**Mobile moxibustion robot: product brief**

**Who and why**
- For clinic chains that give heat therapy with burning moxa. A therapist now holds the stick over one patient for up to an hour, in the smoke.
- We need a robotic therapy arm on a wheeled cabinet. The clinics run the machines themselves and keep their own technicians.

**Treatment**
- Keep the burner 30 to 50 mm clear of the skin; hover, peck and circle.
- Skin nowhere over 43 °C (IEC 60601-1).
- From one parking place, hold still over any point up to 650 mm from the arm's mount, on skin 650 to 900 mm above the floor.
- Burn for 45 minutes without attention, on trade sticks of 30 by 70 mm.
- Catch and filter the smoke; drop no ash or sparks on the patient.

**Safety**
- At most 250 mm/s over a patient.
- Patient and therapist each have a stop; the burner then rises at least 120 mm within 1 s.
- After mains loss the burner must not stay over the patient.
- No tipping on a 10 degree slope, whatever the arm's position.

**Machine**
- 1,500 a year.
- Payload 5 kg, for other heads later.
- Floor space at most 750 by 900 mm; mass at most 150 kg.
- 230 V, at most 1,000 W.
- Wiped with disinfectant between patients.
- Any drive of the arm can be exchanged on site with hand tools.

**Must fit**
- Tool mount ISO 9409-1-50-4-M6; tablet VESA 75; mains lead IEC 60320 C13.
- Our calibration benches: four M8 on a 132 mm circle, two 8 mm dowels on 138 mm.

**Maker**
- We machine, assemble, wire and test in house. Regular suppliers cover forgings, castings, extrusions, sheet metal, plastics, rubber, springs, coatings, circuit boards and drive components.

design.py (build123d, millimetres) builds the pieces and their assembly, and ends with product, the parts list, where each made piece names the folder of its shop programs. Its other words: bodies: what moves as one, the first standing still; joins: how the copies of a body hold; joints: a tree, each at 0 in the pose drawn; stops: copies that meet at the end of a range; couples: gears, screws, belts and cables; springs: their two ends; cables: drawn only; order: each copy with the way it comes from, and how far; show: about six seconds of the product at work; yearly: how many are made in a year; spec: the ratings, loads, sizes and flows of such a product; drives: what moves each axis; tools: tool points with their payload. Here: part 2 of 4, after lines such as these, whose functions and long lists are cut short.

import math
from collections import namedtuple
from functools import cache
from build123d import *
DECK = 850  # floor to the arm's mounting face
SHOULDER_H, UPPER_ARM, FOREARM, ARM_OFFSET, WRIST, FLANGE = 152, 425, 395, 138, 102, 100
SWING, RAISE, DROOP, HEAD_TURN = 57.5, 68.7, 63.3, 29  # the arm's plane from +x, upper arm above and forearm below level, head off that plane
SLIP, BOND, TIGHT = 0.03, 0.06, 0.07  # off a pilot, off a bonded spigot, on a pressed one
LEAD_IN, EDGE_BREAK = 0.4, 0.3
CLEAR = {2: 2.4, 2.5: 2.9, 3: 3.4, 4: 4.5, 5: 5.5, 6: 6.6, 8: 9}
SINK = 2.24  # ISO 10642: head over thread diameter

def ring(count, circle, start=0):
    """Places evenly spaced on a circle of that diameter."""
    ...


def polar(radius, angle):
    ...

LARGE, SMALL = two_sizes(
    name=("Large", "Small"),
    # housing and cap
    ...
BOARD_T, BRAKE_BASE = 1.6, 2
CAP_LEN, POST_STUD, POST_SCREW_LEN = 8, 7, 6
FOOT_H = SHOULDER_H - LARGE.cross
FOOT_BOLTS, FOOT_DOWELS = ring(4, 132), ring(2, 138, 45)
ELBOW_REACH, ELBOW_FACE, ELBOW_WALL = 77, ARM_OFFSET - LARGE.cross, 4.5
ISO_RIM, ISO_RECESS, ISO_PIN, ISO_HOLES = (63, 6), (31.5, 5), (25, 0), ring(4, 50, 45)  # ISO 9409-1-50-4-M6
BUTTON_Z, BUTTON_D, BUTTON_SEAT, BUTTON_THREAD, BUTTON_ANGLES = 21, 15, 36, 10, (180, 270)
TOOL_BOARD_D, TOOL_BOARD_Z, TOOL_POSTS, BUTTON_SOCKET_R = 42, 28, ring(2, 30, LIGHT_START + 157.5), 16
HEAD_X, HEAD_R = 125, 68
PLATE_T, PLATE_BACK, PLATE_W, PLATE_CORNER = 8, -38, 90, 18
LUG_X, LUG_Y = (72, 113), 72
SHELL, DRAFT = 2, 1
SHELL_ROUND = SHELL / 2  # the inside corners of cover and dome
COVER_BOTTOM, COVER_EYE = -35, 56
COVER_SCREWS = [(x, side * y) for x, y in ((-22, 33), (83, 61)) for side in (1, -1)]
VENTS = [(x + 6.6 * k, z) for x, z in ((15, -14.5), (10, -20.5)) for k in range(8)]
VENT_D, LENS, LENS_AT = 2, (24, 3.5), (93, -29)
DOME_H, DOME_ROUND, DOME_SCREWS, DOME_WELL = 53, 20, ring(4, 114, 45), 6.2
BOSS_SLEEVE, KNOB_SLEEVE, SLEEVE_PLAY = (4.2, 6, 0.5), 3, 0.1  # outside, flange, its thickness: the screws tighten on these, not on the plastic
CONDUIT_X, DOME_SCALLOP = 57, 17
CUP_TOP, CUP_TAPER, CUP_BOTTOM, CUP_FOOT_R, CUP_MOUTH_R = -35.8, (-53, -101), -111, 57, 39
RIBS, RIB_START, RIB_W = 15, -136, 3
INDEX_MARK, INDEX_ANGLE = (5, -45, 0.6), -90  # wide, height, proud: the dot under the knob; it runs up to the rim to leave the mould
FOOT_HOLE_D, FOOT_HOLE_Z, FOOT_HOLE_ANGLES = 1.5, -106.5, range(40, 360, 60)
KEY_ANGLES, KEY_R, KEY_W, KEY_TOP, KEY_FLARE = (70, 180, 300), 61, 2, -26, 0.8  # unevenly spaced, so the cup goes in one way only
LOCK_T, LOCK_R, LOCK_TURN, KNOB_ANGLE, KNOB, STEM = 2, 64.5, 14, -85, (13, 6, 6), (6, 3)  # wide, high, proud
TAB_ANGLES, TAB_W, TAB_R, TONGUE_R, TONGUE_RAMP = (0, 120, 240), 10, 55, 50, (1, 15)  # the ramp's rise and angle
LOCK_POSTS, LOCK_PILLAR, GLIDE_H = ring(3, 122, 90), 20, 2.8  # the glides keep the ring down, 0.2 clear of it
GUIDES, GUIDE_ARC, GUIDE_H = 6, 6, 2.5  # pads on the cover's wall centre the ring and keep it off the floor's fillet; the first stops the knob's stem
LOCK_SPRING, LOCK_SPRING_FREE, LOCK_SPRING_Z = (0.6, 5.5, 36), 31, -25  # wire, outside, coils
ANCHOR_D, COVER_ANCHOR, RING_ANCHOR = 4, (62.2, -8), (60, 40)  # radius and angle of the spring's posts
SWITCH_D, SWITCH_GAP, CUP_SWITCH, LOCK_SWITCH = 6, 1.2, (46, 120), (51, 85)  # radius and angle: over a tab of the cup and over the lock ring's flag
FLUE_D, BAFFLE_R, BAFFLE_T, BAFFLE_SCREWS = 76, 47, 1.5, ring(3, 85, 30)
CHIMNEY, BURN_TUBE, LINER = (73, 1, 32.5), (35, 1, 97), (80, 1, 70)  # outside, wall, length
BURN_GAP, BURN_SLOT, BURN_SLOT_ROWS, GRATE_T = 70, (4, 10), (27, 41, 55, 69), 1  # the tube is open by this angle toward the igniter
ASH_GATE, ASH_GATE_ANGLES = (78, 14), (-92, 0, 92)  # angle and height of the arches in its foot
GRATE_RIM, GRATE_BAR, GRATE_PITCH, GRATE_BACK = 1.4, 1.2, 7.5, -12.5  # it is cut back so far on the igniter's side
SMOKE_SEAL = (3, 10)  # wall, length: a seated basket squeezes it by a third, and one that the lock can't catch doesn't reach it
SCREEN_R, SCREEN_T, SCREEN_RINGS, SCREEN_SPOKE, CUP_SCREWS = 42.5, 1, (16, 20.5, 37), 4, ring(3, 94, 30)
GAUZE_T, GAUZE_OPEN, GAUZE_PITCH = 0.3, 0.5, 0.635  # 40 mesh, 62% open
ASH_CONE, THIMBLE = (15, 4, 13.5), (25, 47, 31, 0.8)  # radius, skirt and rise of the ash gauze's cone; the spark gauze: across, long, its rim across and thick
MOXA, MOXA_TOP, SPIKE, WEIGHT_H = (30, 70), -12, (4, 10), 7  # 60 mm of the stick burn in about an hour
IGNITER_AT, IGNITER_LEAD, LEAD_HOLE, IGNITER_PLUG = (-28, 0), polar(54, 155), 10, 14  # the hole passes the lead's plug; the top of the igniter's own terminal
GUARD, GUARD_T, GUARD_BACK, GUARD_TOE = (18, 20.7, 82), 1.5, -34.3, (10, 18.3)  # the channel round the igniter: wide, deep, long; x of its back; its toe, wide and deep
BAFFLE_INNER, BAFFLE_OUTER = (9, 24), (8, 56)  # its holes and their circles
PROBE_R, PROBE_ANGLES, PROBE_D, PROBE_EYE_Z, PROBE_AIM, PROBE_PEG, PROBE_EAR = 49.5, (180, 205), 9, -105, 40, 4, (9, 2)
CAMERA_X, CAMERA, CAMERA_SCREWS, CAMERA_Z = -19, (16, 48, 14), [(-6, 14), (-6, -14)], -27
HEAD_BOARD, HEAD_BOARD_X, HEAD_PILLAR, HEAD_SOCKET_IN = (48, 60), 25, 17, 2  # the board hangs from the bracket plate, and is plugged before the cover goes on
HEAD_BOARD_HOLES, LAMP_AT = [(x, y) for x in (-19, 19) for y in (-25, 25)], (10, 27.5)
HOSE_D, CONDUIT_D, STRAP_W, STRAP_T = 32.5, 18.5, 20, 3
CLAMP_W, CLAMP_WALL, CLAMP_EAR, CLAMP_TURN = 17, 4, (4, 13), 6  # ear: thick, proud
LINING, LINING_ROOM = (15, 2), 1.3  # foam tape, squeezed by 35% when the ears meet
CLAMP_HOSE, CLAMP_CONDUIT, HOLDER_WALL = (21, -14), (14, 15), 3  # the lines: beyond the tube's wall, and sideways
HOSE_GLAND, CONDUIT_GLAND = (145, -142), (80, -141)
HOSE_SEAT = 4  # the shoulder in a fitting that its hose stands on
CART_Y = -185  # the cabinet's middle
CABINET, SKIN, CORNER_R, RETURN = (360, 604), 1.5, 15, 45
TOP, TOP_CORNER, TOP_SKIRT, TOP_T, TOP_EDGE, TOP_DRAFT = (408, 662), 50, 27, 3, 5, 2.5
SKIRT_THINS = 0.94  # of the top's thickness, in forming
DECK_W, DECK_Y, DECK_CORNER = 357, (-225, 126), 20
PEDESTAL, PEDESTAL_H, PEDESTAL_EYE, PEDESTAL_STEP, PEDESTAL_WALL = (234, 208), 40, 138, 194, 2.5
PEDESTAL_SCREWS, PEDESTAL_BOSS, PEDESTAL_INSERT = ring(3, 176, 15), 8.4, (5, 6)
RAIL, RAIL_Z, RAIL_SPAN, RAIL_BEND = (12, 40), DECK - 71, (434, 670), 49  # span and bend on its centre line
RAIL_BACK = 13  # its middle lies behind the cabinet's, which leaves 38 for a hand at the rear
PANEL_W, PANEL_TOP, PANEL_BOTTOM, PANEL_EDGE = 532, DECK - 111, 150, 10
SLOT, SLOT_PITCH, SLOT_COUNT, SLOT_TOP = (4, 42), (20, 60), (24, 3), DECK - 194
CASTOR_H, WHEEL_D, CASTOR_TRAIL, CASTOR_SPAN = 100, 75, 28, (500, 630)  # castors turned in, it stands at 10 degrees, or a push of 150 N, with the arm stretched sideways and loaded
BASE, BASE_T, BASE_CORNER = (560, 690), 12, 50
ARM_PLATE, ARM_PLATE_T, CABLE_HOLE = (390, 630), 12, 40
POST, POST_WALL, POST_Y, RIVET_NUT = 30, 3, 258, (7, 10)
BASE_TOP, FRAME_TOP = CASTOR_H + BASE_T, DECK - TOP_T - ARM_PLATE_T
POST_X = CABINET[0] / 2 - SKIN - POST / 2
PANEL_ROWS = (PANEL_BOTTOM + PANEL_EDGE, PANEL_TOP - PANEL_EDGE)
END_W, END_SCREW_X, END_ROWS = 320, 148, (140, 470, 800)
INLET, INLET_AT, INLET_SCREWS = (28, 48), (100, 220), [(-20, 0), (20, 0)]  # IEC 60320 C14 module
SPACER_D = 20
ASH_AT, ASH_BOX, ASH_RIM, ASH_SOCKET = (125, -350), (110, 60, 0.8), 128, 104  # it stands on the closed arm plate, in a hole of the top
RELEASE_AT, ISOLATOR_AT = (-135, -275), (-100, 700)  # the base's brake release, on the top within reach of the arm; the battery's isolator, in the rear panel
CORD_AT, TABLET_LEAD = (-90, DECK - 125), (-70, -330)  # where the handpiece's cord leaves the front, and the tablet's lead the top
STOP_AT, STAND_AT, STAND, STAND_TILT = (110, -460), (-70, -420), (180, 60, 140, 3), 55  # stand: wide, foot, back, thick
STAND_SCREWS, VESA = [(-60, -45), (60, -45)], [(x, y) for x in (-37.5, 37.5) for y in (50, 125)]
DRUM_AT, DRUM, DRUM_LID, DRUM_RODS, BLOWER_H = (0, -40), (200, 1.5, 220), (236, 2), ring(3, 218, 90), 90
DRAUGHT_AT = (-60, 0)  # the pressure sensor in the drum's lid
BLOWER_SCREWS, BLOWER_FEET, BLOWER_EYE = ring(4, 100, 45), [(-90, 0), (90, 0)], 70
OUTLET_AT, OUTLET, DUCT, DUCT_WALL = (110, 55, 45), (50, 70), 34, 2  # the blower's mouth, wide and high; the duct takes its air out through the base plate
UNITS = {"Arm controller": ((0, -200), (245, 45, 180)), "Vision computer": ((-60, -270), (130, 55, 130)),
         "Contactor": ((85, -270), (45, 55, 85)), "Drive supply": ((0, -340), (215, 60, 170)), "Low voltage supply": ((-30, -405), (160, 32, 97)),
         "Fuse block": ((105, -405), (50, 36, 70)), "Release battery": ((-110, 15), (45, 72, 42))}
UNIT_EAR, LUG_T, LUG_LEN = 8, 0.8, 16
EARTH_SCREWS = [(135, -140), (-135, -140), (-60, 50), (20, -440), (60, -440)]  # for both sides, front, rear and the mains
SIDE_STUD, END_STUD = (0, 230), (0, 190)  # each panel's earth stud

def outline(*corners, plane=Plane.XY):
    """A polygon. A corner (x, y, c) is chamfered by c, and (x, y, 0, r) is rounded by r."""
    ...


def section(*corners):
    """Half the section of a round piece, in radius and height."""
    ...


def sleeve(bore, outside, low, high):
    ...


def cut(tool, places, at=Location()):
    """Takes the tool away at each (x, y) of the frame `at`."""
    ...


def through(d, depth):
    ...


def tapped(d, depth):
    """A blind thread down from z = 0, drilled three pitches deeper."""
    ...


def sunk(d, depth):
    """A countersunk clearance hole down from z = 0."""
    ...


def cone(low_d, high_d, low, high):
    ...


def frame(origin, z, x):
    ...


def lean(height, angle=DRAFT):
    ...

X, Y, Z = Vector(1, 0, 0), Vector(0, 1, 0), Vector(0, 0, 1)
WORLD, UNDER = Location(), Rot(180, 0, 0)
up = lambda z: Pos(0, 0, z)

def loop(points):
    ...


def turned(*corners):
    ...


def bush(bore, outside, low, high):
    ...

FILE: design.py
def make_tool_board():
    with BuildPart() as board:
        with BuildSketch():
            Circle(TOOL_BOARD_D / 2)
        extrude(amount=BOARD_T)
        cut(through(SMALL.post + 0.2, BOARD_T), TOOL_POSTS, up(BOARD_T))
    return board.part


def make_ring_button():
    seat, r = BUTTON_SEAT - SMALL.od / 2, BUTTON_D / 2 - 0.1
    return turned((0, -15), (BUTTON_THREAD / 2, -15), (BUTTON_THREAD / 2, seat), (r, seat), (r, -0.2, 0.6), (r - 2, -0.2), (r - 2, -1), (r - 3, -1), (r - 3, -0.2, 0.3), (0, -0.2))


# ================================================================ moxa head
BURNER = Pos(HEAD_X, 0)
FLOOR_TOP = COVER_BOTTOM + SHELL
LOCK_TOP = FLOOR_TOP + LOCK_T
SCREEN_TOP = LOCK_TOP - LINER[2]
EMBER_Z = MOXA_TOP - MOXA[1]
HEAD_BOARD_Z = -PLATE_T - HEAD_PILLAR - BOARD_T
PROBES = [Rot(0, 0, angle) * Pos(PROBE_R, 0) for angle in PROBE_ANGLES]
PROBE_PEGS, PROBE_SCREWS = ([tuple((at * Pos(0, y)).position)[:2] for at in PROBES] for y in (0, -PROBE_EAR[0]))
SPRING_SPAN = Vector(polar(*RING_ANCHOR)) - Vector(polar(*COVER_ANCHOR))
SPRING_AT, SPRING_LEN = frame((*polar(*COVER_ANCHOR), LOCK_SPRING_Z), SPRING_SPAN, Z) * up(ANCHOR_D / 2), SPRING_SPAN.length - ANCHOR_D
beside = lambda places, x=HEAD_X: [(x + p[0], p[1]) for p in places]


@cache
def head_outline(inset=0):
    w, (near, far) = PLATE_W / 2, LUG_X
    half = [(PLATE_BACK, w, 0, PLATE_CORNER), (near, w, 0, 7), (near, LUG_Y, 0, 6), (far, LUG_Y, 0, 5), (far + 10, LUG_Y - 10)]
    with BuildSketch() as sketch:
        add(outline(*half, *[(x, -y, *more) for x, y, *more in half[::-1]]))
        with Locations(BURNER):
            Circle(HEAD_R)
        fillet([v for v in sketch.vertices() if abs(math.hypot(v.X - HEAD_X, v.Y) - HEAD_R) < 0.01 and abs(v.Y) > w], 4)
        if inset:
            offset(amount=-inset)
    return sketch.sketch


def make_bracket_plate():
    below = up(-PLATE_T) * UNDER
    with BuildPart() as plate:
        extrude(head_outline(), -PLATE_T)
        cut(through(ISO_RECESS[0], PLATE_T), [(0, 0)])
        cut(through(6, PLATE_T), [ISO_PIN])
        cut(sunk(6, PLATE_T), ISO_HOLES, below)
        cut(through(20, PLATE_T), [(CONDUIT_X, 0)])  # M20 x 1.5
        cut(through(FLUE_D, PLATE_T), [(HEAD_X, 0)])
        cut(through(LEAD_HOLE, PLATE_T), beside([IGNITER_LEAD]))
        cut(through(3, PLATE_T), PLATE_THREADS)
        cut(through(PROBE_PEG, PLATE_T), beside(PROBE_PEGS))
        cut(through(2.5, PLATE_T), beside(HEAD_BOARD_HOLES, HEAD_BOARD_X))
    return plate.part


PLATE_THREADS = COVER_SCREWS + beside(DOME_SCREWS + BAFFLE_SCREWS + LOCK_POSTS + PROBE_SCREWS + [polar(*CUP_SWITCH), polar(*LOCK_SWITCH)])


def make_centring_ring():
    r, c = ISO_RECESS[0] / 2, LEAD_IN
    return turned((12, -PLATE_T + 1, c), (r + TIGHT / 2, -PLATE_T + 1, c), (r + TIGHT / 2, -0.5), (r - SLIP / 2, 0), (r - SLIP / 2, ISO_RECESS[1] - 1, c), (12, ISO_RECESS[1] - 1, c))


@cache
def cover_body(wall=0):
    top, bottom = 0.3 + wall, 0.3 + wall + lean(-PLATE_T - COVER_BOTTOM)
    with BuildPart() as body:
        loft([up(-PLATE_T) * head_outline(top).face(), up(COVER_BOTTOM + wall) * head_outline(bottom).face()], ruled=True)
        fillet(body.edges().group_by(Axis.Z)[0], SHELL_ROUND if wall else 2)
    return body.part


def knob_slot():
    """The slot's two ends in x, from the burner's axis: they stop the knob's stem."""
    edge = lambda radius, angle, side: polar(math.sqrt(radius**2 - STEM[0] ** 2 / 4), angle)[0] + polar(side * STEM[0] / 2, angle + 90)[0]
    return edge(LOCK_R, KNOB_ANGLE, -1) - 0.05, edge(HEAD_R - 0.7, KNOB_ANGLE + LOCK_TURN, 1) + 0.05


@cache
def side_windows(side):
    """Vents and lens slot of one side of the cover; the near side also has the knob's slot."""
    wall = lambda y: Plane(origin=(0, side * y, 0), x_dir=X, z_dir=-Y)
    with BuildPart() as windows:
        with BuildSketch(wall(PLATE_W / 2 - 1)):
            with Locations(*VENTS):
                Circle(VENT_D / 2)
        extrude(amount=2.2, both=True)
        with BuildSketch(wall(LUG_Y - 1)):
            with Locations(LENS_AT):
                SlotOverall(*LENS)
        extrude(amount=2.2, both=True)
        if side < 0:
            left, right = knob_slot()
            with Locations((HEAD_X + (left + right) / 2, -HEAD_R + 3, LOCK_TOP + STEM[1] / 2)):
                Box(right - left, 10, STEM[1] + 0.6)
    return windows.part


@cache
def floor_windows():
    with BuildPart() as windows:
        with BuildSketch(Plane.XY.offset(COVER_BOTTOM)):
            with Locations(BURNER):
                Circle(COVER_EYE)
                with Locations(*[Rot(0, 0, a) * Pos(KEY_R + 1.5, 0) for a in KEY_ANGLES]):
                    Rectangle(3.6, KEY_W + 0.5)
            with Locations((CAMERA_X, 0)):
                RectangleRounded(CAMERA[0] - 4, CAMERA[1] - 4, 4)
        extrude(amount=SHELL)
        add(BURNER * cone(2 * (COVER_EYE + KEY_FLARE), 2 * COVER_EYE, COVER_BOTTOM, COVER_BOTTOM + KEY_FLARE))
        for angle in KEY_ANGLES:
            with BuildSketch(Plane(BURNER * Rot(0, 0, angle) * Pos(KEY_R + 1.5, 0, COVER_BOTTOM))):
                Rectangle(3.6 + 2 * KEY_FLARE, KEY_W + 0.5 + 2 * KEY_FLARE)
            extrude(amount=KEY_FLARE, taper=45)
    return windows.part


def screw_well(top):
    """The hollow of a boss that is screwed from its open end; it narrows toward z = top."""
    return cone(DOME_WELL + 2 * lean(top - COVER_BOTTOM, 0.6), DOME_WELL, COVER_BOTTOM, top)


@cache
def ring_guide():
    with BuildPart() as guide:
        revolve(sleeve(2 * LOCK_R, 2 * LOCK_R + 3.4, FLOOR_TOP - 0.5, FLOOR_TOP + GUIDE_H), Axis.Z, GUIDE_ARC)
    return guide.part


def make_head_cover():
    with BuildPart() as cover:
        add(cover_body())
        add(cover_body(SHELL), mode=Mode.SUBTRACT)
        add([BURNER * Rot(0, 0, KNOB_ANGLE - GUIDE_ARC + 360 * k / GUIDES) * ring_guide() for k in range(GUIDES)])
        with Locations(*COVER_SCREWS):
            add(cone(DOME_WELL + 4, DOME_WELL + 3.2, FLOOR_TOP - 1, -PLATE_T))
        with Locations(*CAMERA_SCREWS):
            add(cone(5, 4.6, FLOOR_TOP - 1, CAMERA_Z))
        add(BURNER * Pos(*polar(*COVER_ANCHOR)) * cone(ANCHOR_D + 0.14, ANCHOR_D - 0.36, FLOOR_TOP - 1, -PLATE_T - 0.3))  # the bracket plate keeps the spring's hook on it
        cut(screw_well(-PLATE_T - SHELL), COVER_SCREWS)
        cut(through(BOSS_SLEEVE[0] + SLEEVE_PLAY, SHELL), COVER_SCREWS, up(-PLATE_T))
        cut(cone(1.65, 1.8, FLOOR_TOP - 0.5, CAMERA_Z), CAMERA_SCREWS)
        add([floor_windows(), side_windows(1), side_windows(-1)], mode=Mode.SUBTRACT)
    return cover.part


def make_lens():
    with BuildPart() as lens:
        with BuildSketch():
            SlotOverall(LENS[0] - 0.1, LENS[1] - 0.1)
        extrude(amount=2.8)
        fillet(lens.edges().group_by(Axis.Z)[-1], 0.8)
    return lens.part


@cache
def dome_body(wall=0):
    r, top = HEAD_R - 0.3 - wall, DOME_H - wall
    with BuildPart() as body:
        revolve(section((0, 0), (r, 0), (r - lean(top), top, 0, DOME_ROUND - wall), (0, top)), Axis.Z)
        cut(cone(2 * (DOME_SCALLOP + wall), 2 * (DOME_SCALLOP + wall + lean(DOME_H)), 0, DOME_H), [(CONDUIT_X - HEAD_X, 0)])
        fillet([e for e in body.edges(Select.NEW) if e.center().Z > 0], SHELL + SHELL_ROUND - wall)
    return body.part


dome_well = lambda: cone(DOME_WELL, DOME_WELL + 2 * lean(DOME_H, 0.6), SHELL, DOME_H)


def make_dome():
    with BuildPart() as dome:
        with Locations(*DOME_SCREWS):
            add(cone(DOME_WELL + 3, DOME_WELL + 3 + 2 * lean(DOME_H, 0.6), 0, DOME_H))
        add(dome_body(SHELL / 2), mode=Mode.INTERSECT)
        add(dome_body() - dome_body(SHELL))
        cut(dome_well(), DOME_SCREWS)
        cut(through(BOSS_SLEEVE[0] + SLEEVE_PLAY, SHELL), DOME_SCREWS, up(SHELL))
        cut(through(HOSE_D, SHELL), [(0, 0)], up(DOME_H))
    return dome.part


def make_boss_sleeve():
    outside, rim, thick = BOSS_SLEEVE
    return turned((1.6, 0), (outside / 2, 0), (outside / 2, SHELL), (rim / 2, SHELL), (rim / 2, SHELL + thick), (1.6, SHELL + thick))


def cup_side(wall=0):
    """The cup's wall from rim to foot."""
    (high, low), r = CUP_TAPER, HEAD_R - wall
    return [(r - 0.2, CUP_TOP), (r - 0.45, high + 4), (r - 1.8, high), (CUP_FOOT_R + 0.3 - wall, low), (CUP_FOOT_R - wall, CUP_BOTTOM + wall, 0, 2.5 - 0.9 * wall)]


FOOT_HOLES = [Rot(0, 0, angle) * frame((CUP_FOOT_R + 0.5, 0, FOOT_HOLE_Z), X, Z) for angle in FOOT_HOLE_ANGLES]


@cache
def moulded_cup():
    top, foot = (Vector(r, 0, z) for r, z in cup_side()[2:4])
    run = (foot - top) * 0.95
    with BuildPart() as rib:
        with Locations(frame(top - X * 0.1, run, Y)):
            add(turned((0, 0), (RIB_W / 2, 0), (RIB_W / 2, run.length, 0, RIB_W / 2 - 0.2), (0, run.length)))
        add(cone(2 * top.X - 1.2, 2 * top.X - 0.2, foot.Z, top.Z - 0.4), mode=Mode.INTERSECT)  # the ribs run out at their tops
    with BuildPart() as key:  # pointed, it finds its slot before the tabs enter the cover
        wall = HEAD_R - SHELL
        extrude(section((KEY_R, KEY_TOP, 1), (KEY_R + 3, KEY_TOP, 1), (KEY_R + 3, CUP_TOP), (wall + 0.5, CUP_TOP), (wall + 0.3, CUP_TAPER[0] + 4), (wall - 1, CUP_TAPER[0]), (KEY_R - 0.6, CUP_TAPER[0] - 24)), KEY_W, both=True)
        flank = [(0.4, KEY_TOP), (KEY_W / 2, KEY_TOP - 2), (KEY_W / 2 + 0.45, -80)]
        extrude(outline(*flank, *[(-y, z) for y, z in flank[::-1]], plane=Plane.YZ), HEAD_R, X, mode=Mode.INTERSECT)
    with BuildPart() as index:
        wide, z, proud = INDEX_MARK
        with BuildSketch(Plane.YZ.offset(HEAD_R - 1.5)):
            with Locations((0, z)):
                Circle(wide / 2)
                Rectangle(wide, CUP_TOP - z, align=(Align.CENTER, Align.MIN))
        extrude(amount=1.2 + proud)
    with BuildPart() as cup:
        revolve(section(*cup_side(), (CUP_MOUTH_R, CUP_BOTTOM), (CUP_MOUTH_R, CUP_BOTTOM + SHELL), *cup_side(SHELL)[::-1]), Axis.Z)
        add([Rot(0, 0, RIB_START + 360 * k / RIBS) * rib.part for k in range(RIBS)])
        add([Rot(0, 0, a) * key.part for a in KEY_ANGLES])
        add(Rot(0, 0, INDEX_ANGLE) * index.part)
        with Locations(*CUP_SCREWS):
            add(cone(5.2, 4.8, CUP_BOTTOM + 1, SCREEN_TOP - SCREEN_T))
        cut(cone(1.65, 1.8, CUP_BOTTOM + SHELL, SCREEN_TOP - SCREEN_T), CUP_SCREWS)
        with BuildSketch(Plane.XY.offset(CUP_BOTTOM)):  # the probes look through these notches
            with Locations(*[at * Pos(-7, 0) for at in PROBES]):
                RectangleRounded(18, PROBE_D + 2, 3)
        extrude(amount=SHELL, mode=Mode.SUBTRACT)
    return cup.part


def make_cup():
    with BuildPart() as cup:
        add(moulded_cup())
        for at in FOOT_HOLES:
            cut(through(FOOT_HOLE_D, SHELL + 1.5), [(0, 0)], at)
    return cup.part


KNOB_SCREWS, KNOB_ROOT = [(55, 0), (61.5, 0)], 52


def make_lock_ring():
    with BuildPart() as lock:
        with BuildSketch():
            Circle(LOCK_R - 0.25)
            Circle(COVER_EYE + 0.5, mode=Mode.SUBTRACT)
            with Locations(*[Rot(0, 0, a) * Pos(TONGUE_R + 5, 0) for a in TAB_ANGLES]):
                RectangleRounded(10, TAB_W, 1.5)
            with Locations(Rot(0, 0, KNOB_ANGLE) * Pos(KNOB_ROOT + 5, 0)):
                RectangleRounded(10, STEM[0] + 2, 1.5)
            with Locations(Rot(0, 0, LOCK_SWITCH[1]) * Pos(LOCK_SWITCH[0] + 2, 0)):
                RectangleRounded(11, SWITCH_D, 1.5)
            for inner, angle in [(KEY_R - 0.8, a) for a in KEY_ANGLES] + [(COVER_ANCHOR[0] - 2.7, COVER_ANCHOR[1])]:  # room for the cup's keys and the spring's post over the whole turn
                add(outline((0, 0), polar(2 * LOCK_R, angle - LOCK_TURN - 2.5), polar(2 * LOCK_R, angle + 2.5)) - Circle(inner, mode=Mode.PRIVATE), mode=Mode.SUBTRACT)
        extrude(amount=LOCK_T)
        cut(through(2, LOCK_T), KNOB_SCREWS, Rot(0, 0, KNOB_ANGLE) * up(LOCK_T))
        cut(through(3, LOCK_T), [polar(*RING_ANCHOR)], up(LOCK_T))
        rise, slope = TONGUE_RAMP  # each tongue's leading edge draws the cup home
        for angle in TAB_ANGLES:
            ramp = outline((-TAB_W / 2, LOCK_T - rise), (-TAB_W / 2 + rise / lean(1, slope), LOCK_T), (-TAB_W / 2, LOCK_T), plane=Plane.YZ.offset(TONGUE_R))
            extrude(Rot(0, 0, angle) * ramp, COVER_EYE - TONGUE_R, Vector(polar(1, angle)), mode=Mode.SUBTRACT)
    return lock.part


def make_knob():
    (wide, high, proud), inner = KNOB, KNOB_ROOT
    with BuildPart() as knob:
        with Locations(((inner + HEAD_R + 2) / 2, 0, STEM[1] / 2)):
            Box(HEAD_R + 2 - inner, *STEM)
        with BuildSketch(Plane.XY.offset(STEM[1] / 2)):
            with Locations((HEAD_R + 0.2 + proud * 0.35, 0)):
                RectangleRounded(proud * 0.7, wide, 1.5)
        extrude(amount=high / 2, both=True, taper=2)
        cut(through(KNOB_SLEEVE + SLEEVE_PLAY, STEM[1]), KNOB_SCREWS, up(STEM[1]))
    return knob.part


def make_basket_flange():
    with BuildPart() as flange:
        with BuildSketch():
            Circle(LINER[0] / 2 + 3)
            with Locations(*[Rot(0, 0, a) * Pos(TAB_R - 8, 0) for a in TAB_ANGLES]):
                RectangleRounded(16, TAB_W, 1.5)
            Circle(LINER[0] / 2 - LINER[1] - 0.5, mode=Mode.SUBTRACT)
        extrude(amount=LOCK_T)
    return flange.part


def make_pipe(size):
    outside, wall, length = size
    return bush(outside - 2 * wall, outside, 0, length)


def perforated(radius, thickness, holes):
    """A disc with holes, each (diameter, places)."""
    eyes = [Wire.make_circle(d / 2, Plane((*p, 0))) for d, places in holes for p in places]
    with BuildPart() as disc:
        extrude(Face(Wire.make_circle(radius), eyes), thickness, Z)
    return disc.part


def make_ash_screen():
    """A frame that carries the burn tube, with the ash gauze under it."""
    eye, hub, rim = SCREEN_RINGS
    with BuildPart() as screen:
        with BuildSketch():
            Circle(SCREEN_R)
            with Locations(*CUP_SCREWS):
                Circle(5)
            Circle(rim, mode=Mode.SUBTRACT)
            with PolarLocations((hub + rim) / 2, 3):
                Rectangle(rim - hub + 2, SCREEN_SPOKE)
            Circle(hub)
            Circle(eye, mode=Mode.SUBTRACT)
        extrude(amount=SCREEN_T)
        cut(through(2.6, SCREEN_T), CUP_SCREWS, up(SCREEN_T))
    return screen.part


def weave(radius, low, high):
    """Opens a gauze within that radius."""
    with BuildSketch(Plane.XY.offset(low)) as openings:
        with GridLocations(1, GAUZE_PITCH, 1, 2 * int((radius - 1) / GAUZE_PITCH)):
            Rectangle(2 * radius, GAUZE_OPEN)
        Circle(radius, mode=Mode.INTERSECT)
    extrude(openings.sketch, high - low, mode=Mode.SUBTRACT)


def make_ash_gauze():
    """Ash slides off its cone of 42 degrees, out through the burn tube's arches, and lies on the brim: 16 cm3 stay under the cone's foot, out of the ember's light."""
    (r, skirt, rise), brim, t = ASH_CONE, SCREEN_R - 1, GAUZE_T
    with BuildPart() as gauze:
        revolve(section((r - t, -t), (brim, -t), (brim, 0), (r, 0), (r, skirt), (0.5, skirt + rise), (0, skirt + rise), (0, skirt + rise - t), (0.4, skirt + rise - t), (r - t, skirt - t / 2)), Axis.Z)
        weave(brim - 3, -t, skirt + rise)
    return gauze.part


def make_spark_gauze():
    """A thimble that hangs in the dome's fitting, under the hose's end. With the cap nut undone it lifts out by hand, to be washed or changed."""
    (outside, long, rim, thick), t = THIMBLE, GAUZE_T
    r = outside / 2
    with BuildPart() as gauze:
        revolve(section((0, -long), (r, -long), (r, 0), (rim / 2, 0), (rim / 2, thick), (r - t, thick), (r - t, t - long), (0, t - long)), Axis.Z)
        weave(r + 0.5, -long, -14)
    return gauze.part


BURN_SLOT_ANGLES = range(-120, 121, 40)


def make_burn_tube():
    """It comes out with the cup: a new stick is dropped in from above, and ash and stub are tipped out."""
    (outside, wall, length), (wide, long) = BURN_TUBE, BURN_SLOT
    with BuildPart() as tube:
        revolve(Rot(0, 0, BURN_GAP / 2 - 180) * sleeve(outside - 2 * wall, outside, 0, length), Axis.Z, 360 - BURN_GAP)
        for angle in BURN_SLOT_ANGLES:
            with BuildSketch(Plane(Rot(0, 0, angle) * frame((outside / 2, 0, 0), X, Z))):
                with Locations(*[(z, 0) for z in BURN_SLOT_ROWS]):
                    SlotOverall(long, wide)
            extrude(amount=-2 * wall, mode=Mode.SUBTRACT)
        for angle in ASH_GATE_ANGLES:
            revolve(Rot(0, 0, angle - ASH_GATE[0] / 2) * sleeve(outside - 4 * wall, outside + 2 * wall, 0, ASH_GATE[1]), Axis.Z, ASH_GATE[0], mode=Mode.SUBTRACT)
    return tube.part


def make_grate():
    """The stick stands on it, so its ember stays at one height beside the igniter while the ash drops through."""
    r = BURN_TUBE[0] / 2 - BURN_TUBE[1] - 0.05
    with BuildPart() as grate:
        with BuildSketch():
            Circle(r)
            Circle(r - GRATE_RIM, mode=Mode.SUBTRACT)
            with GridLocations(1, GRATE_PITCH, 1, 3):
                Rectangle(2 * r, GRATE_BAR)
            with Locations((GRATE_BACK, 0)):
                Rectangle(GRATE_BAR, 2 * r, align=(Align.MIN, Align.CENTER))
                Rectangle(r, 2 * r, align=(Align.MAX, Align.CENTER), mode=Mode.SUBTRACT)
            Circle(r, mode=Mode.INTERSECT)
        extrude(amount=GRATE_T)
    return grate.part


def make_smoke_seal():
    r, (wall, length) = CHIMNEY[0] / 2, SMOKE_SEAL
    return turned((r, 0), (r + wall, 0, wall / 2), (r + wall, length), (r, length))


def make_probe():
    """A stalk with a peg and a screw ear at its top; its eye looks down toward -x."""
    r, (reach, thick), eye = PROBE_D / 2, PROBE_EAR, PROBE_EYE_Z + PLATE_T
    sight = frame((0, 0, eye), (-PROBE_R, 0, CUP_BOTTOM - PROBE_AIM - PROBE_EYE_Z), Y)
    with BuildPart() as probe:
        revolve(section((0, 5), (PROBE_PEG / 2 - 0.03, 5, 0.4), (PROBE_PEG / 2 - 0.03, 0), (r, 0), (r, eye - 3, 1), (0, eye - 3)), Axis.Z)
        with BuildSketch():
            SlotCenterPoint((0, -reach / 2), (0, -reach), 7)
        extrude(amount=-thick)
        cut(through(CLEAR[3], thick), [(0, -reach)])
        cut(cone(3 * PROBE_D, 3 * PROBE_D, 0, PROBE_D), [(0, 0)], sight)
        cut(through(5.5, 0.5), [(0, 0)], sight)
    return probe.part


def make_switch(target):  # it senses steel at that height
    r, tip = SWITCH_D / 2, target + SWITCH_GAP + PLATE_T
    return turned((0, 6), (1.5, 6, 0.3), (1.5, 0), (r, 0), (r, tip, 0.3), (0, tip))


def make_thermistor():  # its stem stands in the flue gas over the baffle
    with BuildPart() as probe:
        with BuildSketch():
            SlotCenterPoint((-3, 0), (0, 0), 6)
        extrude(amount=LUG_T)
        cut(through(CLEAR[3], LUG_T), [(0, 0)], up(LUG_T))
        add(frame((-4, 0, 1.8), -X, Z) * cone(3, 3, 0, 22))
    return probe.part

def make_ring_glide():
    return turned((0, 4), (1.53, 4, 0.5), (1.53, 0), (2.5, 0), (2.5, -GLIDE_H, 0, 1), (0, -GLIDE_H))


def make_anchor():
    """A post on the lock ring, with a groove for the spring's hook."""
    r, hook, stud = ANCHOR_D / 2, LOCK_SPRING_Z - LOCK_TOP, LOCK_T - 0.1
    return turned((0, -stud), (1.5, -stud, 0.2), (1.5, 0), (r, 0), (r, hook - 1), (r - 0.8, hook - 1), (r - 0.8, hook + 1), (r, hook + 1), (r, hook + 3.5, 0.3), (0, hook + 3.5))


def make_lock_spring():
    wire, outside, _ = LOCK_SPRING
    return bush(outside - 2 * wire, outside, 0, SPRING_LEN)


def make_baffle():
    """The inner holes draw on the burn tube; the outer ones take back smoke that spills round it. The igniter comes up through an inner one, and slides out into its guard."""
    (inner, near), (outer, far) = BAFFLE_INNER, BAFFLE_OUTER
    with BuildPart() as baffle:
        add(perforated(BAFFLE_R, BAFFLE_T, [(CLEAR[3], BAFFLE_SCREWS), (inner, [(0, 0)] + ring(6, near)), (outer, ring(10, far, 180)[1:])]))
        with BuildSketch():
            SlotCenterPoint(((IGNITER_AT[0] - near / 2) / 2, 0), IGNITER_AT, 6.4)
        extrude(amount=BAFFLE_T, mode=Mode.SUBTRACT)
    return baffle.part


def make_igniter_guard():
    """Its toe meets the cup first, and its flanks key the burn tube's gap for the whole stroke and keep the stick off the igniter. Its back lies on z = 0, and y runs down."""
    (wide, deep, long), (toe, reach), t = GUARD, GUARD_TOE, GUARD_T
    half, bend = wide / 2, 2 * t
    with BuildPart() as guard:
        extrude(section((-half, deep), (-half, 0, 0, bend), (half, 0, 0, bend), (half, deep), (half - t, deep), (half - t, t, 0, t), (t - half, t, 0, t), (t - half, deep)), long, Y)
        chamfer(guard.edges().filter_by(Axis.X).group_by(Axis.Z)[-1].group_by(Axis.Y)[-1], t)
        with BuildSketch(Plane.XZ.offset(-long)):
            Rectangle(toe, t, align=(Align.CENTER, Align.MIN))
        revolve(axis=Axis((0, long, bend), X), revolution_arc=90)
        extrude(outline((-toe / 2, bend), (toe / 2, bend), (toe / 2, reach, t), (-toe / 2, reach, t), plane=Plane.XZ.offset(-long - t)), t, Y)
    return guard.part


def make_spike():
    """A weight of 40 g, pinned on top of the stick: it feeds the stick down onto the grate."""
    r, tip = SPIKE[0] / 2, MOXA_TOP - SPIKE[1]
    return turned((0, MOXA_TOP + WEIGHT_H), (MOXA[0] / 2, MOXA_TOP + WEIGHT_H, 1), (MOXA[0] / 2, MOXA_TOP, 1), (r, MOXA_TOP), (r, tip + 5), (0.3, tip), (0, tip))


def make_moxa():
    r, tip = SPIKE[0] / 2 - 0.03, MOXA_TOP - SPIKE[1]
    return turned((r, MOXA_TOP), (MOXA[0] / 2, MOXA_TOP), (MOXA[0] / 2, EMBER_Z), (0, EMBER_Z), (0, tip - 1), (r, tip - 1))


def make_igniter():
    drop, reach = EMBER_Z + 3, -IGNITER_AT[0] - MOXA[0] / 2 - 1
    with BuildPart() as igniter:
        with BuildLine(Plane.XZ) as rod:
            FilletPolyline((0, -3), (0, drop), (reach, drop), radius=7)
        with BuildSketch(Plane.XY.offset(-3)):
            Circle(2.5)
        sweep(path=rod.line)
        revolve(section((0, IGNITER_PLUG), (2, IGNITER_PLUG), (2, 9), (3, 9), (3, 0), (4.5, 0), (4.5, -4), (0, -4)), Axis.Z)
    return igniter.part


def make_camera():
    wide, long, high = CAMERA
    with BuildPart() as camera:
        with Locations((CAMERA_X, 0, FLOOR_TOP + 0.3 + high / 2)):
            Box(wide, long, high)
        with Locations(*[(x - 2, y, CAMERA_Z + 0.75) for x, y in CAMERA_SCREWS]):
            Box(10, 6, 1.5)
        with Locations(*[(CAMERA_X, y) for y in (-15, 0, 15)]):
            add(cone(8, 8, COVER_BOTTOM + 0.5, FLOOR_TOP + 1))
        cut(through(2.5, 1.5), CAMERA_SCREWS, up(CAMERA_Z + 1.5))
    return camera.part


def make_head_board():
    with BuildPart() as board:
        with BuildSketch():
            RectangleRounded(*HEAD_BOARD, 3)
        extrude(amount=BOARD_T)
        cut(through(2.7, BOARD_T), HEAD_BOARD_HOLES, up(BOARD_T))
    return board.part


# ================================================================ hose clamps and fittings
clamp_screws = lambda r: [(0, side * (r + CLAMP_EAR[1] - 4.5)) for side in (1, -1)]
clamp_hose = lambda r: (-r - CLAMP_HOSE[0], CLAMP_HOSE[1])
clamp_conduit = lambda r: (-r - CLAMP_CONDUIT[0], CLAMP_CONDUIT[1])
INSERT_HOLE = 4


def drafted(sketch, sense=1):
    """An outline drawn out to the clamp's width, with draft to both sides; sense -1 makes a cutter."""
    middle = sketch.wire()
    ends = middle.offset_2d(-sense * lean(CLAMP_W / 2), kind=Kind.INTERSECTION)
    return Solid.make_loft([up(-CLAMP_W / 2) * ends, middle, up(CLAMP_W / 2) * ends], ruled=True)


def barrel(r, sense=1):
    half, end = CLAMP_W / 2, r - sense * lean(CLAMP_W / 2)
    return turned((0, -half), (end, -half), (r, 0), (end, half), (0, half))


@cache
def clamp_blank(r, holder):
    """Half a ring on the -x side, with two ears. A holder has a bay that each line is threaded through."""
    (thick, proud), wall = CLAMP_EAR, HOLDER_WALL
    bays = ((clamp_hose(r), HOSE_D / 2 + 0.25), (clamp_conduit(r), CONDUIT_D / 2 + 0.25)) * holder
    strip = lambda far, near, low, high, corner=(): outline((near, high), (far, high, *corner), (far, low, *corner), (near, low))
    with BuildPart() as blank:
        for (x, y), half in bays:
            add(drafted(strip(x - half - wall, -thick, min(y - half - wall, -2 * wall), y + half + wall, (0, wall + 2))))
        for (x, y), half in bays:
            add(drafted(strip(x - half, 0, y - half, y + half, (0, 2)), -1), mode=Mode.SUBTRACT)
        for (x, y), half in bays[:1]:
            add(drafted(strip(x - half - 2 * wall, x, y - half / 2, y + half / 2), -1), mode=Mode.SUBTRACT)
        add([barrel(r + CLAMP_WALL), drafted(strip(-thick, thick, -r - proud, r + proud))])
        add([barrel(r + LINING_ROOM, -1), drafted(strip(0, 2 * r, -2 * r, 2 * r), -1)], mode=Mode.SUBTRACT)
    return blank.part


def make_clamp(tube, holder):
    r = tube[0] / 2
    with BuildPart() as clamp:
        add(clamp_blank(r, holder))
        cut(through(CLEAR[3] if holder else INSERT_HOLE, CLAMP_EAR[0]), clamp_screws(r), frame((0, 0, 0), X, Z))
    return clamp.part


def make_lining(tube):
    wide, thick = LINING
    return bush(tube[0], tube[0] + 2 * thick, -wide / 2, wide / 2)


@cache
def make_gland(hose, thread, outside, high, hexagon=7, tail=0):
    """A fitting: thread below z = 0, a hexagon, and a fluted cap nut round the hose. A tail takes a second hose."""
    r, bore, neck = outside / 2, thread / 2 - 3, hexagon + 2
    with BuildPart() as gland:
        revolve(section((bore, -10), (thread / 2, -10), (thread / 2, 0), (r - 3.5, 0), (r - 3.5, neck), (r, neck, 0.6), (r, high, 0, 3), (hose / 2 + 0.3, high), (hose / 2 + 0.3, HOSE_SEAT), (bore, HOSE_SEAT)), Axis.Z)
        if tail:
            revolve(section((bore - 2, -10 - tail), (bore, -10 - tail, 0.8), (bore, -8), (bore - 2, -8)), Axis.Z)
        with BuildSketch():
            RegularPolygon(r + 1.5, 6, rotation=10)
            Circle(r, mode=Mode.INTERSECT)
            Circle(r - 3.7, mode=Mode.SUBTRACT)
        extrude(amount=hexagon)
        with BuildSketch(Plane.XY.offset(neck + 3)):
            with PolarLocations(r, 14):
                Rectangle(2, r / 4.5)
        extrude(amount=high - neck, mode=Mode.SUBTRACT)
    return gland.part


# ================================================================ cart
corners = lambda x, y, middle=0: [(i * x, middle + k * y) for k in (1, -1) for i in (1, -1)]
moved = lambda places, to: [(to[0] + x, to[1] + y) for x, y in places]
unit_feet = lambda size: [(side * (size[0] / 2 + UNIT_EAR - 2), 0) for side in (1, -1)]
CASTORS, POSTS = corners(CASTOR_SPAN[0] / 2, CASTOR_SPAN[1] / 2, CART_Y), corners(POST_X, POST_Y, CART_Y)
UNIT_SCREWS = [p for at, size in UNITS.values() for p in moved(unit_feet(size), at)] + moved(BLOWER_FEET, DRUM_AT)
EXHAUST_AT = (DRUM_AT[0] + OUTLET_AT[0] + DUCT / 2, DRUM_AT[1] + OUTLET_AT[1])
POST_LEN, TIE_LEN, POST_FACE = FRAME_TOP - BASE_TOP, 2 * POST_Y - POST, frame((POST / 2, 0, 0), X, Z)


def slab(size, corner, thickness, holes=(), middle=CART_Y):
    """A flat plate with round corners; holes are (diameter, places)."""
    with BuildPart() as plate:
        with BuildSketch():
            with Locations((0, middle)):
                RectangleRounded(*size, corner)
        extrude(amount=thickness)
        for d, places in holes:
            cut(through(d, thickness), places, up(thickness))
    return plate.part


def make_base_plate():
    with BuildPart() as plate:
        add(slab(BASE, BASE_CORNER, BASE_T, [(12, CASTORS), (4, UNIT_SCREWS + EARTH_SCREWS)]))
        with BuildSketch():
            with Locations(EXHAUST_AT):
                RectangleRounded(DUCT + 3, OUTLET[0] + 2 * DUCT_WALL + 3, 3)
        extrude(amount=BASE_T, mode=Mode.SUBTRACT)
    return plate.part


def make_arm_plate():
    return slab(ARM_PLATE, TOP_CORNER - 8, ARM_PLATE_T, [(20, [(0, 0)]), (14, PEDESTAL_SCREWS), (8, FOOT_BOLTS + FOOT_DOWELS), (50, [HOSE_GLAND]), (34, [CONDUIT_GLAND]),
                                                       (44, [STOP_AT, RELEASE_AT]), (24, [TABLET_LEAD]), (5, moved(STAND_SCREWS, STAND_AT))])


def make_deck():
    return slab((DECK_W, DECK_Y[1] - DECK_Y[0]), DECK_CORNER, TOP_T,
                [(CABLE_HOLE, [(0, 0)]), (CLEAR[4], PEDESTAL_SCREWS), (CLEAR[8], FOOT_BOLTS + FOOT_DOWELS), (32.5, [HOSE_GLAND]), (20.5, [CONDUIT_GLAND])], sum(DECK_Y) / 2)


def box_tube(length, screws, bolts=()):
    """Square tube along z; its +x wall takes a rivet nut for each screw, and bolts pass right through."""
    with BuildPart() as tube:
        with BuildSketch():
            RectangleRounded(POST, POST, POST_WALL + 1)
            RectangleRounded(POST - 2 * POST_WALL, POST - 2 * POST_WALL, 1, mode=Mode.SUBTRACT)
        extrude(amount=length)
        cut(through(RIVET_NUT[0], POST_WALL), [(z, 0) for z in screws], POST_FACE)
        for z in bolts:
            cut(through(CLEAR[5], POST), [(z, 0)], POST_FACE)
    return tube.part


def make_post():
    return box_tube(POST_LEN, [z - BASE_TOP for z in PANEL_ROWS], [RAIL_Z - BASE_TOP])


def make_tie():
    return box_tube(TIE_LEN, [TIE_LEN / 2])


WALL_Z, TAPPING_PILOT = (BASE_TOP + 0.5, FRAME_TOP - 0.5), 3.2


def wall_openings():
    with BuildSketch() as sketch:
        with Locations((0, (PANEL_TOP + PANEL_BOTTOM) / 2)):
            RectangleRounded(PANEL_W + 1, PANEL_TOP - PANEL_BOTTOM + 1, 3.5)
        with Locations((-POST_Y, RAIL_Z), (POST_Y, RAIL_Z)):
            Circle(CLEAR[6] / 2)
    return sketch.sketch


def make_side_wall():
    """In its own frame x runs along the cart, y is the height and z points inward."""
    half, (low, high) = CABINET[1] / 2, WALL_Z
    with BuildPart() as wall:
        extrude(outline((-half, RETURN), (-half, 0, 0, CORNER_R), (half, 0, 0, CORNER_R), (half, RETURN), (half - SKIN, RETURN), (half - SKIN, SKIN, 0, CORNER_R - SKIN),
                        (SKIN - half, SKIN, 0, CORNER_R - SKIN), (SKIN - half, RETURN), plane=Plane.XZ.offset(-low)), high - low, Y)
        extrude(wall_openings(), SKIN, Z, mode=Mode.SUBTRACT)
        cut(through(TAPPING_PILOT, 2 * half), [(z, CABINET[0] / 2 - END_SCREW_X) for z in END_ROWS], frame((half, 0, 0), X, Y))
    return wall.part


PANEL_SCREWS = [(x, z) for z in PANEL_ROWS for x in (-POST_Y, 0, POST_Y)]


def make_side_panel():
    with BuildPart() as panel:
        with BuildSketch():
            with Locations((0, (PANEL_TOP + PANEL_BOTTOM) / 2)):
                RectangleRounded(PANEL_W, PANEL_TOP - PANEL_BOTTOM, 3)
            with Locations((0, SLOT_TOP - SLOT[1] / 2 - SLOT_PITCH[1] * (SLOT_COUNT[1] - 1) / 2)):
                with GridLocations(*SLOT_PITCH, *SLOT_COUNT):
                    SlotOverall(SLOT[1], SLOT[0], rotation=90, mode=Mode.SUBTRACT)
            with Locations(*PANEL_SCREWS):
                Circle(CLEAR[5] / 2, mode=Mode.SUBTRACT)
            with Locations(SIDE_STUD):
                Circle(2, mode=Mode.SUBTRACT)
        extrude(amount=SKIN)
    return panel.part


END_SCREWS = [(x, z) for z in END_ROWS for x in (-END_SCREW_X, END_SCREW_X)]


def make_end_panel(rear):
    low, high = WALL_Z
    with BuildPart() as panel:
        add(slab((END_W, high - low), 3, SKIN, [(CLEAR[4], END_SCREWS), (4, [END_STUD])], (low + high) / 2))
        if rear:
            with BuildSketch():
                with Locations(INLET_AT):
                    RectangleRounded(INLET[0] + 0.5, INLET[1] + 0.5, 1)
            extrude(amount=SKIN, mode=Mode.SUBTRACT)
            cut(through(2.3, SKIN), moved(INLET_SCREWS, INLET_AT), up(SKIN))
            cut(through(22.5, SKIN), [ISOLATOR_AT], up(SKIN))
        else:
            cut(through(12.5, SKIN), [CORD_AT], up(SKIN))
    return panel.part


@cache
def top_body(wall=0, skirt=TOP_SKIRT):
    inset = SKIRT_THINS * wall + lean(TOP_SKIRT - skirt, TOP_DRAFT)
    with BuildPart() as body:
        with BuildSketch(Plane.XY.offset(-skirt)):
            with Locations((0, CART_Y)):
                RectangleRounded(TOP[0] - 2 * inset, TOP[1] - 2 * inset, TOP_CORNER - inset)
        extrude(amount=skirt - wall, taper=TOP_DRAFT)
        fillet(body.edges().group_by(Axis.Z)[-1], TOP_EDGE + 1 - wall)
    return body.part


@cache
def top_window():
    with BuildSketch() as sketch:
        with Locations((0, sum(DECK_Y) / 2)):
            RectangleRounded(DECK_W + 1.6, DECK_Y[1] - DECK_Y[0] + 1.6, DECK_CORNER + 0.8)
    return sketch.sketch


TOP_HOLES = [(ASH_SOCKET, [ASH_AT]), (22.5, [STOP_AT, RELEASE_AT]), (12.5, [TABLET_LEAD]), (CLEAR[6], moved(STAND_SCREWS, STAND_AT))]


def make_top():
    with BuildPart() as top:
        add(top_body())
        add(top_body(TOP_T), mode=Mode.SUBTRACT)
        extrude(top_window(), -TOP_T - 0.5, mode=Mode.SUBTRACT)
        for d, places in TOP_HOLES:
            cut(through(d, TOP_T), places)
    return top.part


def pedestal_section():
    (base, top), h, t, step = (d / 2 for d in PEDESTAL), PEDESTAL_H, PEDESTAL_WALL, PEDESTAL_STEP / 2
    return section((PEDESTAL_EYE / 2, h - 1, 0, 0.8), (step - 0.5, h - 1), (step, h), (top, h, 0, 4), (base - 0.8, 2), (base + 0.5, 1.6), (base + 0.6, 0), (base - t, 0),
                   (top - t + 0.8, h - t - 0.6, 0, 2), (PEDESTAL_EYE / 2, h - t - 0.6))


def make_pedestal():
    roof, slope = PEDESTAL_H - PEDESTAL_WALL - 0.6, 2 * lean(PEDESTAL_H, 0.5)
    with BuildPart() as pedestal:
        revolve(pedestal_section(), Axis.Z)
        with Locations(*PEDESTAL_SCREWS):
            add(cone(PEDESTAL_BOSS, PEDESTAL_BOSS + slope, 0, roof + 1))
        cut(cone(PEDESTAL_INSERT[0], PEDESTAL_INSERT[0] - slope, 0, roof), PEDESTAL_SCREWS)
    return pedestal.part


RAIL_GAP, RAIL_EDGE, RAIL_THREAD = 1, 2, 7.8
SPACER_LEN = (RAIL_SPAN[0] - RAIL[0] - CABINET[0]) / 2
RAIL_FACES = [frame((side * (RAIL_SPAN[0] - RAIL[0]) / 2, 0, 0), -side * X, Y) for side in (1, -1)]
RAIL_HOLES, SPLICE_HOLES = [(RAIL_BACK + side * POST_Y, 0) for side in (1, -1)], [(y, 0) for y in (-70, -15, 15, 70)]
SPLICE = (165, 30, 6)  # joins the rail's ends on its inner face


def make_rail():
    thick, high = RAIL
    with BuildPart() as rail:
        with BuildSketch():
            RectangleRounded(RAIL_SPAN[0] + thick, RAIL_SPAN[1] + thick, RAIL_BEND + thick / 2)
            RectangleRounded(RAIL_SPAN[0] - thick, RAIL_SPAN[1] - thick, RAIL_BEND - thick / 2, mode=Mode.SUBTRACT)
        extrude(amount=high / 2, both=True)
        fillet(rail.edges().group_by(Axis.Z)[0] + rail.edges().group_by(Axis.Z)[-1], RAIL_EDGE)
        with Locations((-RAIL_SPAN[0] / 2, 0)):  # the ends meet at the side, so that both handles are whole
            Box(2 * thick, RAIL_GAP, 2 * high, mode=Mode.SUBTRACT)
        for inner_face in RAIL_FACES:
            cut(tapped(5, RAIL_THREAD), RAIL_HOLES, inner_face)
        cut(tapped(5, RAIL_THREAD), SPLICE_HOLES, RAIL_FACES[1])
    return rail.part


def make_splice():
    return slab(SPLICE[:2], 5, SPLICE[2], [(CLEAR[5], SPLICE_HOLES)], 0)


def make_spacer():
    r, c = CLEAR[5] / 2, LEAD_IN
    return turned((r, 0), (SPACER_D / 2, 0, c), (SPACER_D / 2, SPACER_LEN, c), (r, SPACER_LEN))


ASH_BENDS = (3, 3)


def make_ash_box():
    (d, deep, t), (heel, brim) = ASH_BOX, ASH_BENDS
    r, foot = d / 2, d / 2 - lean(deep, 4)
    return turned((0, 0), (foot, 0, 0, heel + t), (r, deep, 0, brim), (ASH_RIM / 2, deep), (ASH_RIM / 2, deep + t), (r - t, deep + t, 0, brim + t), (foot - t, t, 0, heel), (0, t))


STAND_BEND, STAND_CORNER = 3, 8
STAND_BACK = Pos(0, 0, STAND[3] + STAND_BEND) * Rot(STAND_TILT, 0, 0) * Pos(0, 0, -STAND[3] - STAND_BEND)


def make_stand():
    wide, foot, back, t = STAND
    with BuildPart() as stand:
        with BuildSketch(Plane.XZ):
            Rectangle(wide, t, align=(Align.CENTER, Align.MIN))
        revolve(axis=Axis((0, 0, t + STAND_BEND), X), revolution_arc=STAND_TILT)
        for at, length in ((WORLD, -foot), (STAND_BACK, back)):
            extrude(at * outline((-wide / 2, 0), (wide / 2, 0), (wide / 2, length, 0, STAND_CORNER), (-wide / 2, length, 0, STAND_CORNER)), t, Plane(at).z_dir)
        cut(through(CLEAR[5], t), STAND_SCREWS, up(t))
        cut(through(CLEAR[4], t), VESA, STAND_BACK * up(t))  # VESA 75
    return stand.part


def make_drum_floor():
    return perforated(DRUM_LID[0] / 2, DRUM_LID[1], [(BLOWER_EYE, [(0, 0)]), (CLEAR[4], BLOWER_SCREWS), (CLEAR[5], DRUM_RODS)])


def make_drum_lid():
    return perforated(DRUM_LID[0] / 2, DRUM_LID[1], [(32.5, [(0, 0)]), (12.5, [DRAUGHT_AT]), (CLEAR[5], DRUM_RODS)])


# ---------------------------------------------------------------- bought units of the cart
TABLET, FILTER_D, FILTER_SEAL, GASKET_T = (250, 165, 10), 193, (3, 6), 3  # the drum squeezes each filter's seal by a third
FILTER_GRIP = (92, 21)  # across and deep: a well for the fingers, under a bar to pull on


def make_tablet():
    with BuildPart() as tablet:
        add(slab(TABLET[:2], 10, TABLET[2], middle=VESA[0][1] + 40))
        cut(through(4, 7), [(x, -y) for x, y in VESA], UNDER)
    return tablet.part


def make_filter(high):
    with BuildPart() as pack:
        with BuildSketch(Plane.XY.offset(6)):
            with GridLocations(12, 1, 14, 1):
                Rectangle(8, FILTER_D)
            Circle(FILTER_D / 2 - 2, mode=Mode.INTERSECT)
        extrude(amount=high - 6)
        cut(through(FILTER_GRIP[0], FILTER_GRIP[1]), [(0, 0)], up(high))
        with Locations((0, 0, high - 2.5)):
            Box(FILTER_GRIP[0] + 10, 12, 4)
        revolve(sleeve(FILTER_D - 12, FILTER_D, 0, high), Axis.Z)
    return pack.part


def make_blower():
    with BuildPart() as blower:
        Cylinder(80, BLOWER_H, align=(Align.CENTER, Align.CENTER, Align.MIN))
        with Locations(OUTLET_AT):
            Box(OUTLET_AT[0], *OUTLET, align=(Align.MAX, Align.CENTER, Align.CENTER))
        with Locations((0, 0, 1.5)):
            Box(2 * BLOWER_FEET[1][0] + 12, 30, 3)
        add(cone(140, 140, 14, BLOWER_H - 14), mode=Mode.SUBTRACT)
        with Locations(OUTLET_AT):
            Box(OUTLET_AT[0] - 5, OUTLET[0] - 6, OUTLET[1] - 10, align=(Align.MAX, Align.CENTER, Align.CENTER), mode=Mode.SUBTRACT)
        cut(through(BLOWER_EYE, 20), [(0, 0)], up(BLOWER_H))
        cut(through(4, 10), BLOWER_SCREWS, up(BLOWER_H))
        cut(through(CLEAR[4], 3), BLOWER_FEET, up(3))
    return blower.part


def make_duct():
    """An elbow that slips 6 over the blower's mouth at the origin and turns down."""
    (wide, high), t, foot = OUTLET, DUCT_WALL, -OUTLET_AT[2] - BASE_T
    top = high / 2 + t
    with BuildPart() as duct:
        extrude(section((-6, top), (DUCT, top, 0, 20), (DUCT, foot), (0, foot), (0, -top), (-6, -top)), wide / 2 + t, both=True)
        extrude(section((0, top - 2 * t), (DUCT - t, top - 2 * t, 0, 18), (DUCT - t, foot), (t, foot), (t, 2 * t - top), (0, 2 * t - top)), wide / 2 - 1, both=True, mode=Mode.SUBTRACT)
        Box(6, wide + 0.04, high + 0.04, align=(Align.MAX, Align.CENTER, Align.CENTER), mode=Mode.SUBTRACT)
    return duct.part


def make_unit(name):
    long, wide, high = size = UNITS[name][1]
    with BuildPart() as unit:
        Box(long, wide, high, align=(Align.CENTER, Align.CENTER, Align.MIN))
        Box(long + 2 * UNIT_EAR + 8, 20, 3, align=(Align.CENTER, Align.CENTER, Align.MIN))
        with Locations((0, 0, high + 4)):
            Box(long - 8, 12, 8)
        cut(through(CLEAR[4], 3), unit_feet(size), up(3))
    return unit.part


def make_inlet():
    with BuildPart() as inlet:
        Box(*INLET, 50, align=(Align.CENTER, Align.CENTER, Align.MAX))
        Box(50, INLET[1] + 6, 3, align=(Align.CENTER, Align.CENTER, Align.MIN))
        with Locations((0, -11, 0)):
            Box(24, 18, 30, mode=Mode.SUBTRACT)
        with Locations((0, 13, 4)):
            Box(18, 12, 4)
        cut(through(3.3, 3), INLET_SCREWS, up(3))
    return inlet.part


def make_earth_lug():
    with BuildPart() as lug:
        Cylinder(4, LUG_T, align=(Align.CENTER, Align.CENTER, Align.MIN))
        Box(4, LUG_LEN, LUG_T, align=(Align.CENTER, Align.MAX, Align.MIN))
        with Locations(Pos(0, 4 - LUG_LEN, 2.2) * Rot(90, 0, 0)):
            Cylinder(2, 8)
        cut(through(4.3, LUG_T), [(0, 0)], up(LUG_T))
    return lug.part


def make_stop_button():
    return turned((0, -45), (10.5, -45), (10.5, -14), (11, -14), (11, 0), (15, 0), (15, 8, 1), (9, 8), (9, 14), (20, 14), (20, 26, 0, 8), (0, 28))


def make_release_button():
    return turned((0, -35), (10.5, -35), (10.5, -14), (11, -14), (11, 0), (15, 0), (15, 12, 1), (12, 12), (12, 6), (0, 6))


def make_isolator():
    with BuildPart() as switch:
        revolve(section((0, -35), (10.5, -35), (10.5, -14), (11, -14), (11, 0), (17, 0), (17, 8, 1), (0, 8)), Axis.Z)
        with BuildSketch(Plane.XY.offset(8)):
            SlotOverall(32, 8, rotation=90)
        extrude(amount=14)
    return switch.part


def make_draught_sensor():
    return turned((0, 6), (2, 6), (2, -8), (6, -8), (6, 0), (12, 0), (12, 24, 1), (5, 24), (5, 30), (0, 30))


AXLE_Z = WHEEL_D / 2 - CASTOR_H


def make_castor_fork():
    with BuildPart() as fork:
        revolve(section((0, BASE_T), (6, BASE_T), (6, 0), (28, 0, 2), (28, -20), (0, -20)), Axis.Z)
        for side in (1, -1):
            extrude(outline((-20, -16), (22, -16), (CASTOR_TRAIL + 12, AXLE_Z - 9, 0, 6), (CASTOR_TRAIL - 8, AXLE_Z - 9, 0, 6), plane=Plane.XZ.offset(side * 14.5)), 1.5, both=True)
        with Locations(Pos(CASTOR_TRAIL, 0, AXLE_Z) * Rot(90, 0, 0)):
            Cylinder(5, 36)
        with Locations((48, 0, -18)):
            Box(50, 26, 4)
    return fork.part


def make_castor_wheel():
    return turned((5.05, -12.8), (12, -12.8), (12, -8), (28, -8), (28, -12), (WHEEL_D / 2, -12, 0, 5), (WHEEL_D / 2, 12, 0, 5), (28, 12), (28, 8), (12, 8), (12, 12.8), (5.05, 12.8))


HANDPIECE = [(0, 15, 15, 0), (5, 17, 17, 0), (18, 18, 18, 0), (34, 16, 15, 2), (50, 13, 8, 7), (58, 11, 5, 8)]  # along, half width, half height, lift


def make_handpiece():
    with BuildPart() as grip:
        loft([Face(Wire([loop([Vector(w * math.cos(k * math.pi / 6), lift + h * math.sin(k * math.pi / 6), -z) for k in range(12)])])) for z, w, h, lift in HANDPIECE])
        with BuildSketch():
            RectangleRounded(20, 20, 5)
        extrude(amount=2)
    return grip.part


# ================================================================ standard parts
CAP_HEAD = {2.5: (4.5, 2), 3: (5.5, 2.5), 4: (7, 3), 5: (8.5, 4), 6: (10, 5), 8: (13, 6)}  # ISO 4762: head, key
PAN_HEAD = {2: (4, 1.6), 2.2: (4, 1.6), 2.5: (5, 2.1), 2.9: (5.5, 2.4), 3.9: (7.5, 3.1), 5: (9.5, 2.75)}  # across, high
NUT = {3: (5.5, 2.4), 4: (7, 3.2), 5: (8, 4.7), 6: (10, 5.2), 12: (17, 5), 20: (26, 6), 22: (28, 6), 32: (40, 6)}  # across flats, high


def socket(across, top, depth):
    with BuildSketch(Plane.XY.offset(top)) as sketch:
        RegularPolygon(across / 2, 6, major_radius=False)
    extrude(sketch.sketch, -depth, mode=Mode.SUBTRACT)


@cache
def cap_screw(d, length):
    head, key = CAP_HEAD[d]
    with BuildPart() as screw:
        revolve(section((0, -length), (d / 2, -length, 0.1 * d), (d / 2, 0), (head / 2, 0), (head / 2, d, 0.08 * d), (0, d)), Axis.Z)
        socket(key, d, 0.55 * d)
    return screw.part


@cache
def sunk_screw(d, length):
    head = SINK * d / 2
    with BuildPart() as screw:
        revolve(section((0, -length), (d / 2, -length, 0.1 * d), (d / 2, d / 2 - head), (head, 0), (0, 0)), Axis.Z)
        socket(0.65 * d, 0, 0.4 * d)
    return screw.part


@cache
def pan_screw(d, length):
    head, high = PAN_HEAD[d]
    with BuildPart() as screw:
        revolve(section((0, -length), (d / 2, -length, 0.12 * d), (d / 2, 0), (head / 2, 0), (head / 2, high, 0, 0.75 * high), (0, high)), Axis.Z)
        socket(0.6 * d, high, 0.6 * high)
    return screw.part


def dowel(d, length):
    return turned((0, 0), (d / 2, 0, 0.1 * d), (d / 2, length, 0.1 * d), (0, length))


@cache
def nut(d):
    across, high = NUT[d]
    with BuildPart() as piece:
        with BuildSketch():
            RegularPolygon(across / 2, 6, major_radius=False)
            Circle(d / 2, mode=Mode.SUBTRACT)
        extrude(amount=high)
    return piece.part


@cache
def make_cord_grip():
    """Cable gland M12, with its thread below z = 0."""
    with BuildPart() as grip:
        revolve(section((3, -8), (6, -8), (6, 5.5), (8.35, 5.5), (8.35, 16), (6, 22), (3, 22)), Axis.Z)
        with BuildSketch():
            RegularPolygon(7.5, 6, major_radius=False)
            Circle(3, mode=Mode.SUBTRACT)
        extrude(amount=3.5)
    return grip.part


@cache
def pillar(d, high, stud):
    """A hexagon pillar on z = 0, with a stud below and a thread in its top."""
    with BuildPart() as piece:
        with BuildSketch():
            RegularPolygon(d / 2 + 1, 6, major_radius=False)
        extrude(amount=high)
        add(cone(d, d, -stud, 0))
        cut(through(d, POST_SCREW_LEN), [(0, 0)], up(high))
    return piece.part


# ================================================================ where everything stands
TABLE = up(DECK)
ARM = TABLE * Rot(0, 0, SWING)  # x points out along the arm, y toward the upper arm's side
UPPER = ARM * up(SHOULDER_H) * Rot(0, 90 - RAISE, 0)  # z along the upper arm
FORE = UPPER * up(UPPER_ARM) * Rot(0, RAISE + DROOP, 0)  # z along the forearm
HAND = FORE * up(FOREARM) * Rot(0, -90 - DROOP, 0) * Pos(WRIST, WRIST, 0)  # where J5 meets J6; z up
HEAD = HAND * up(-FLANGE) * Rot(0, 0, HEAD_TURN)
FIRE = HEAD * BURNER

J1 = ARM * frame((0, 0, FOOT_H), Z, Y)
J2 = UPPER * frame((0, LARGE.branch, 0), Y, Z)
J3 = UPPER * frame((0, ELBOW_FACE, UPPER_ARM), Y, -Z)
J4 = FORE * frame((0, SMALL.cross, FOREARM), -Y, -Z)
J5 = HAND * frame((-SMALL.branch, 0, 0), -X, -Y)
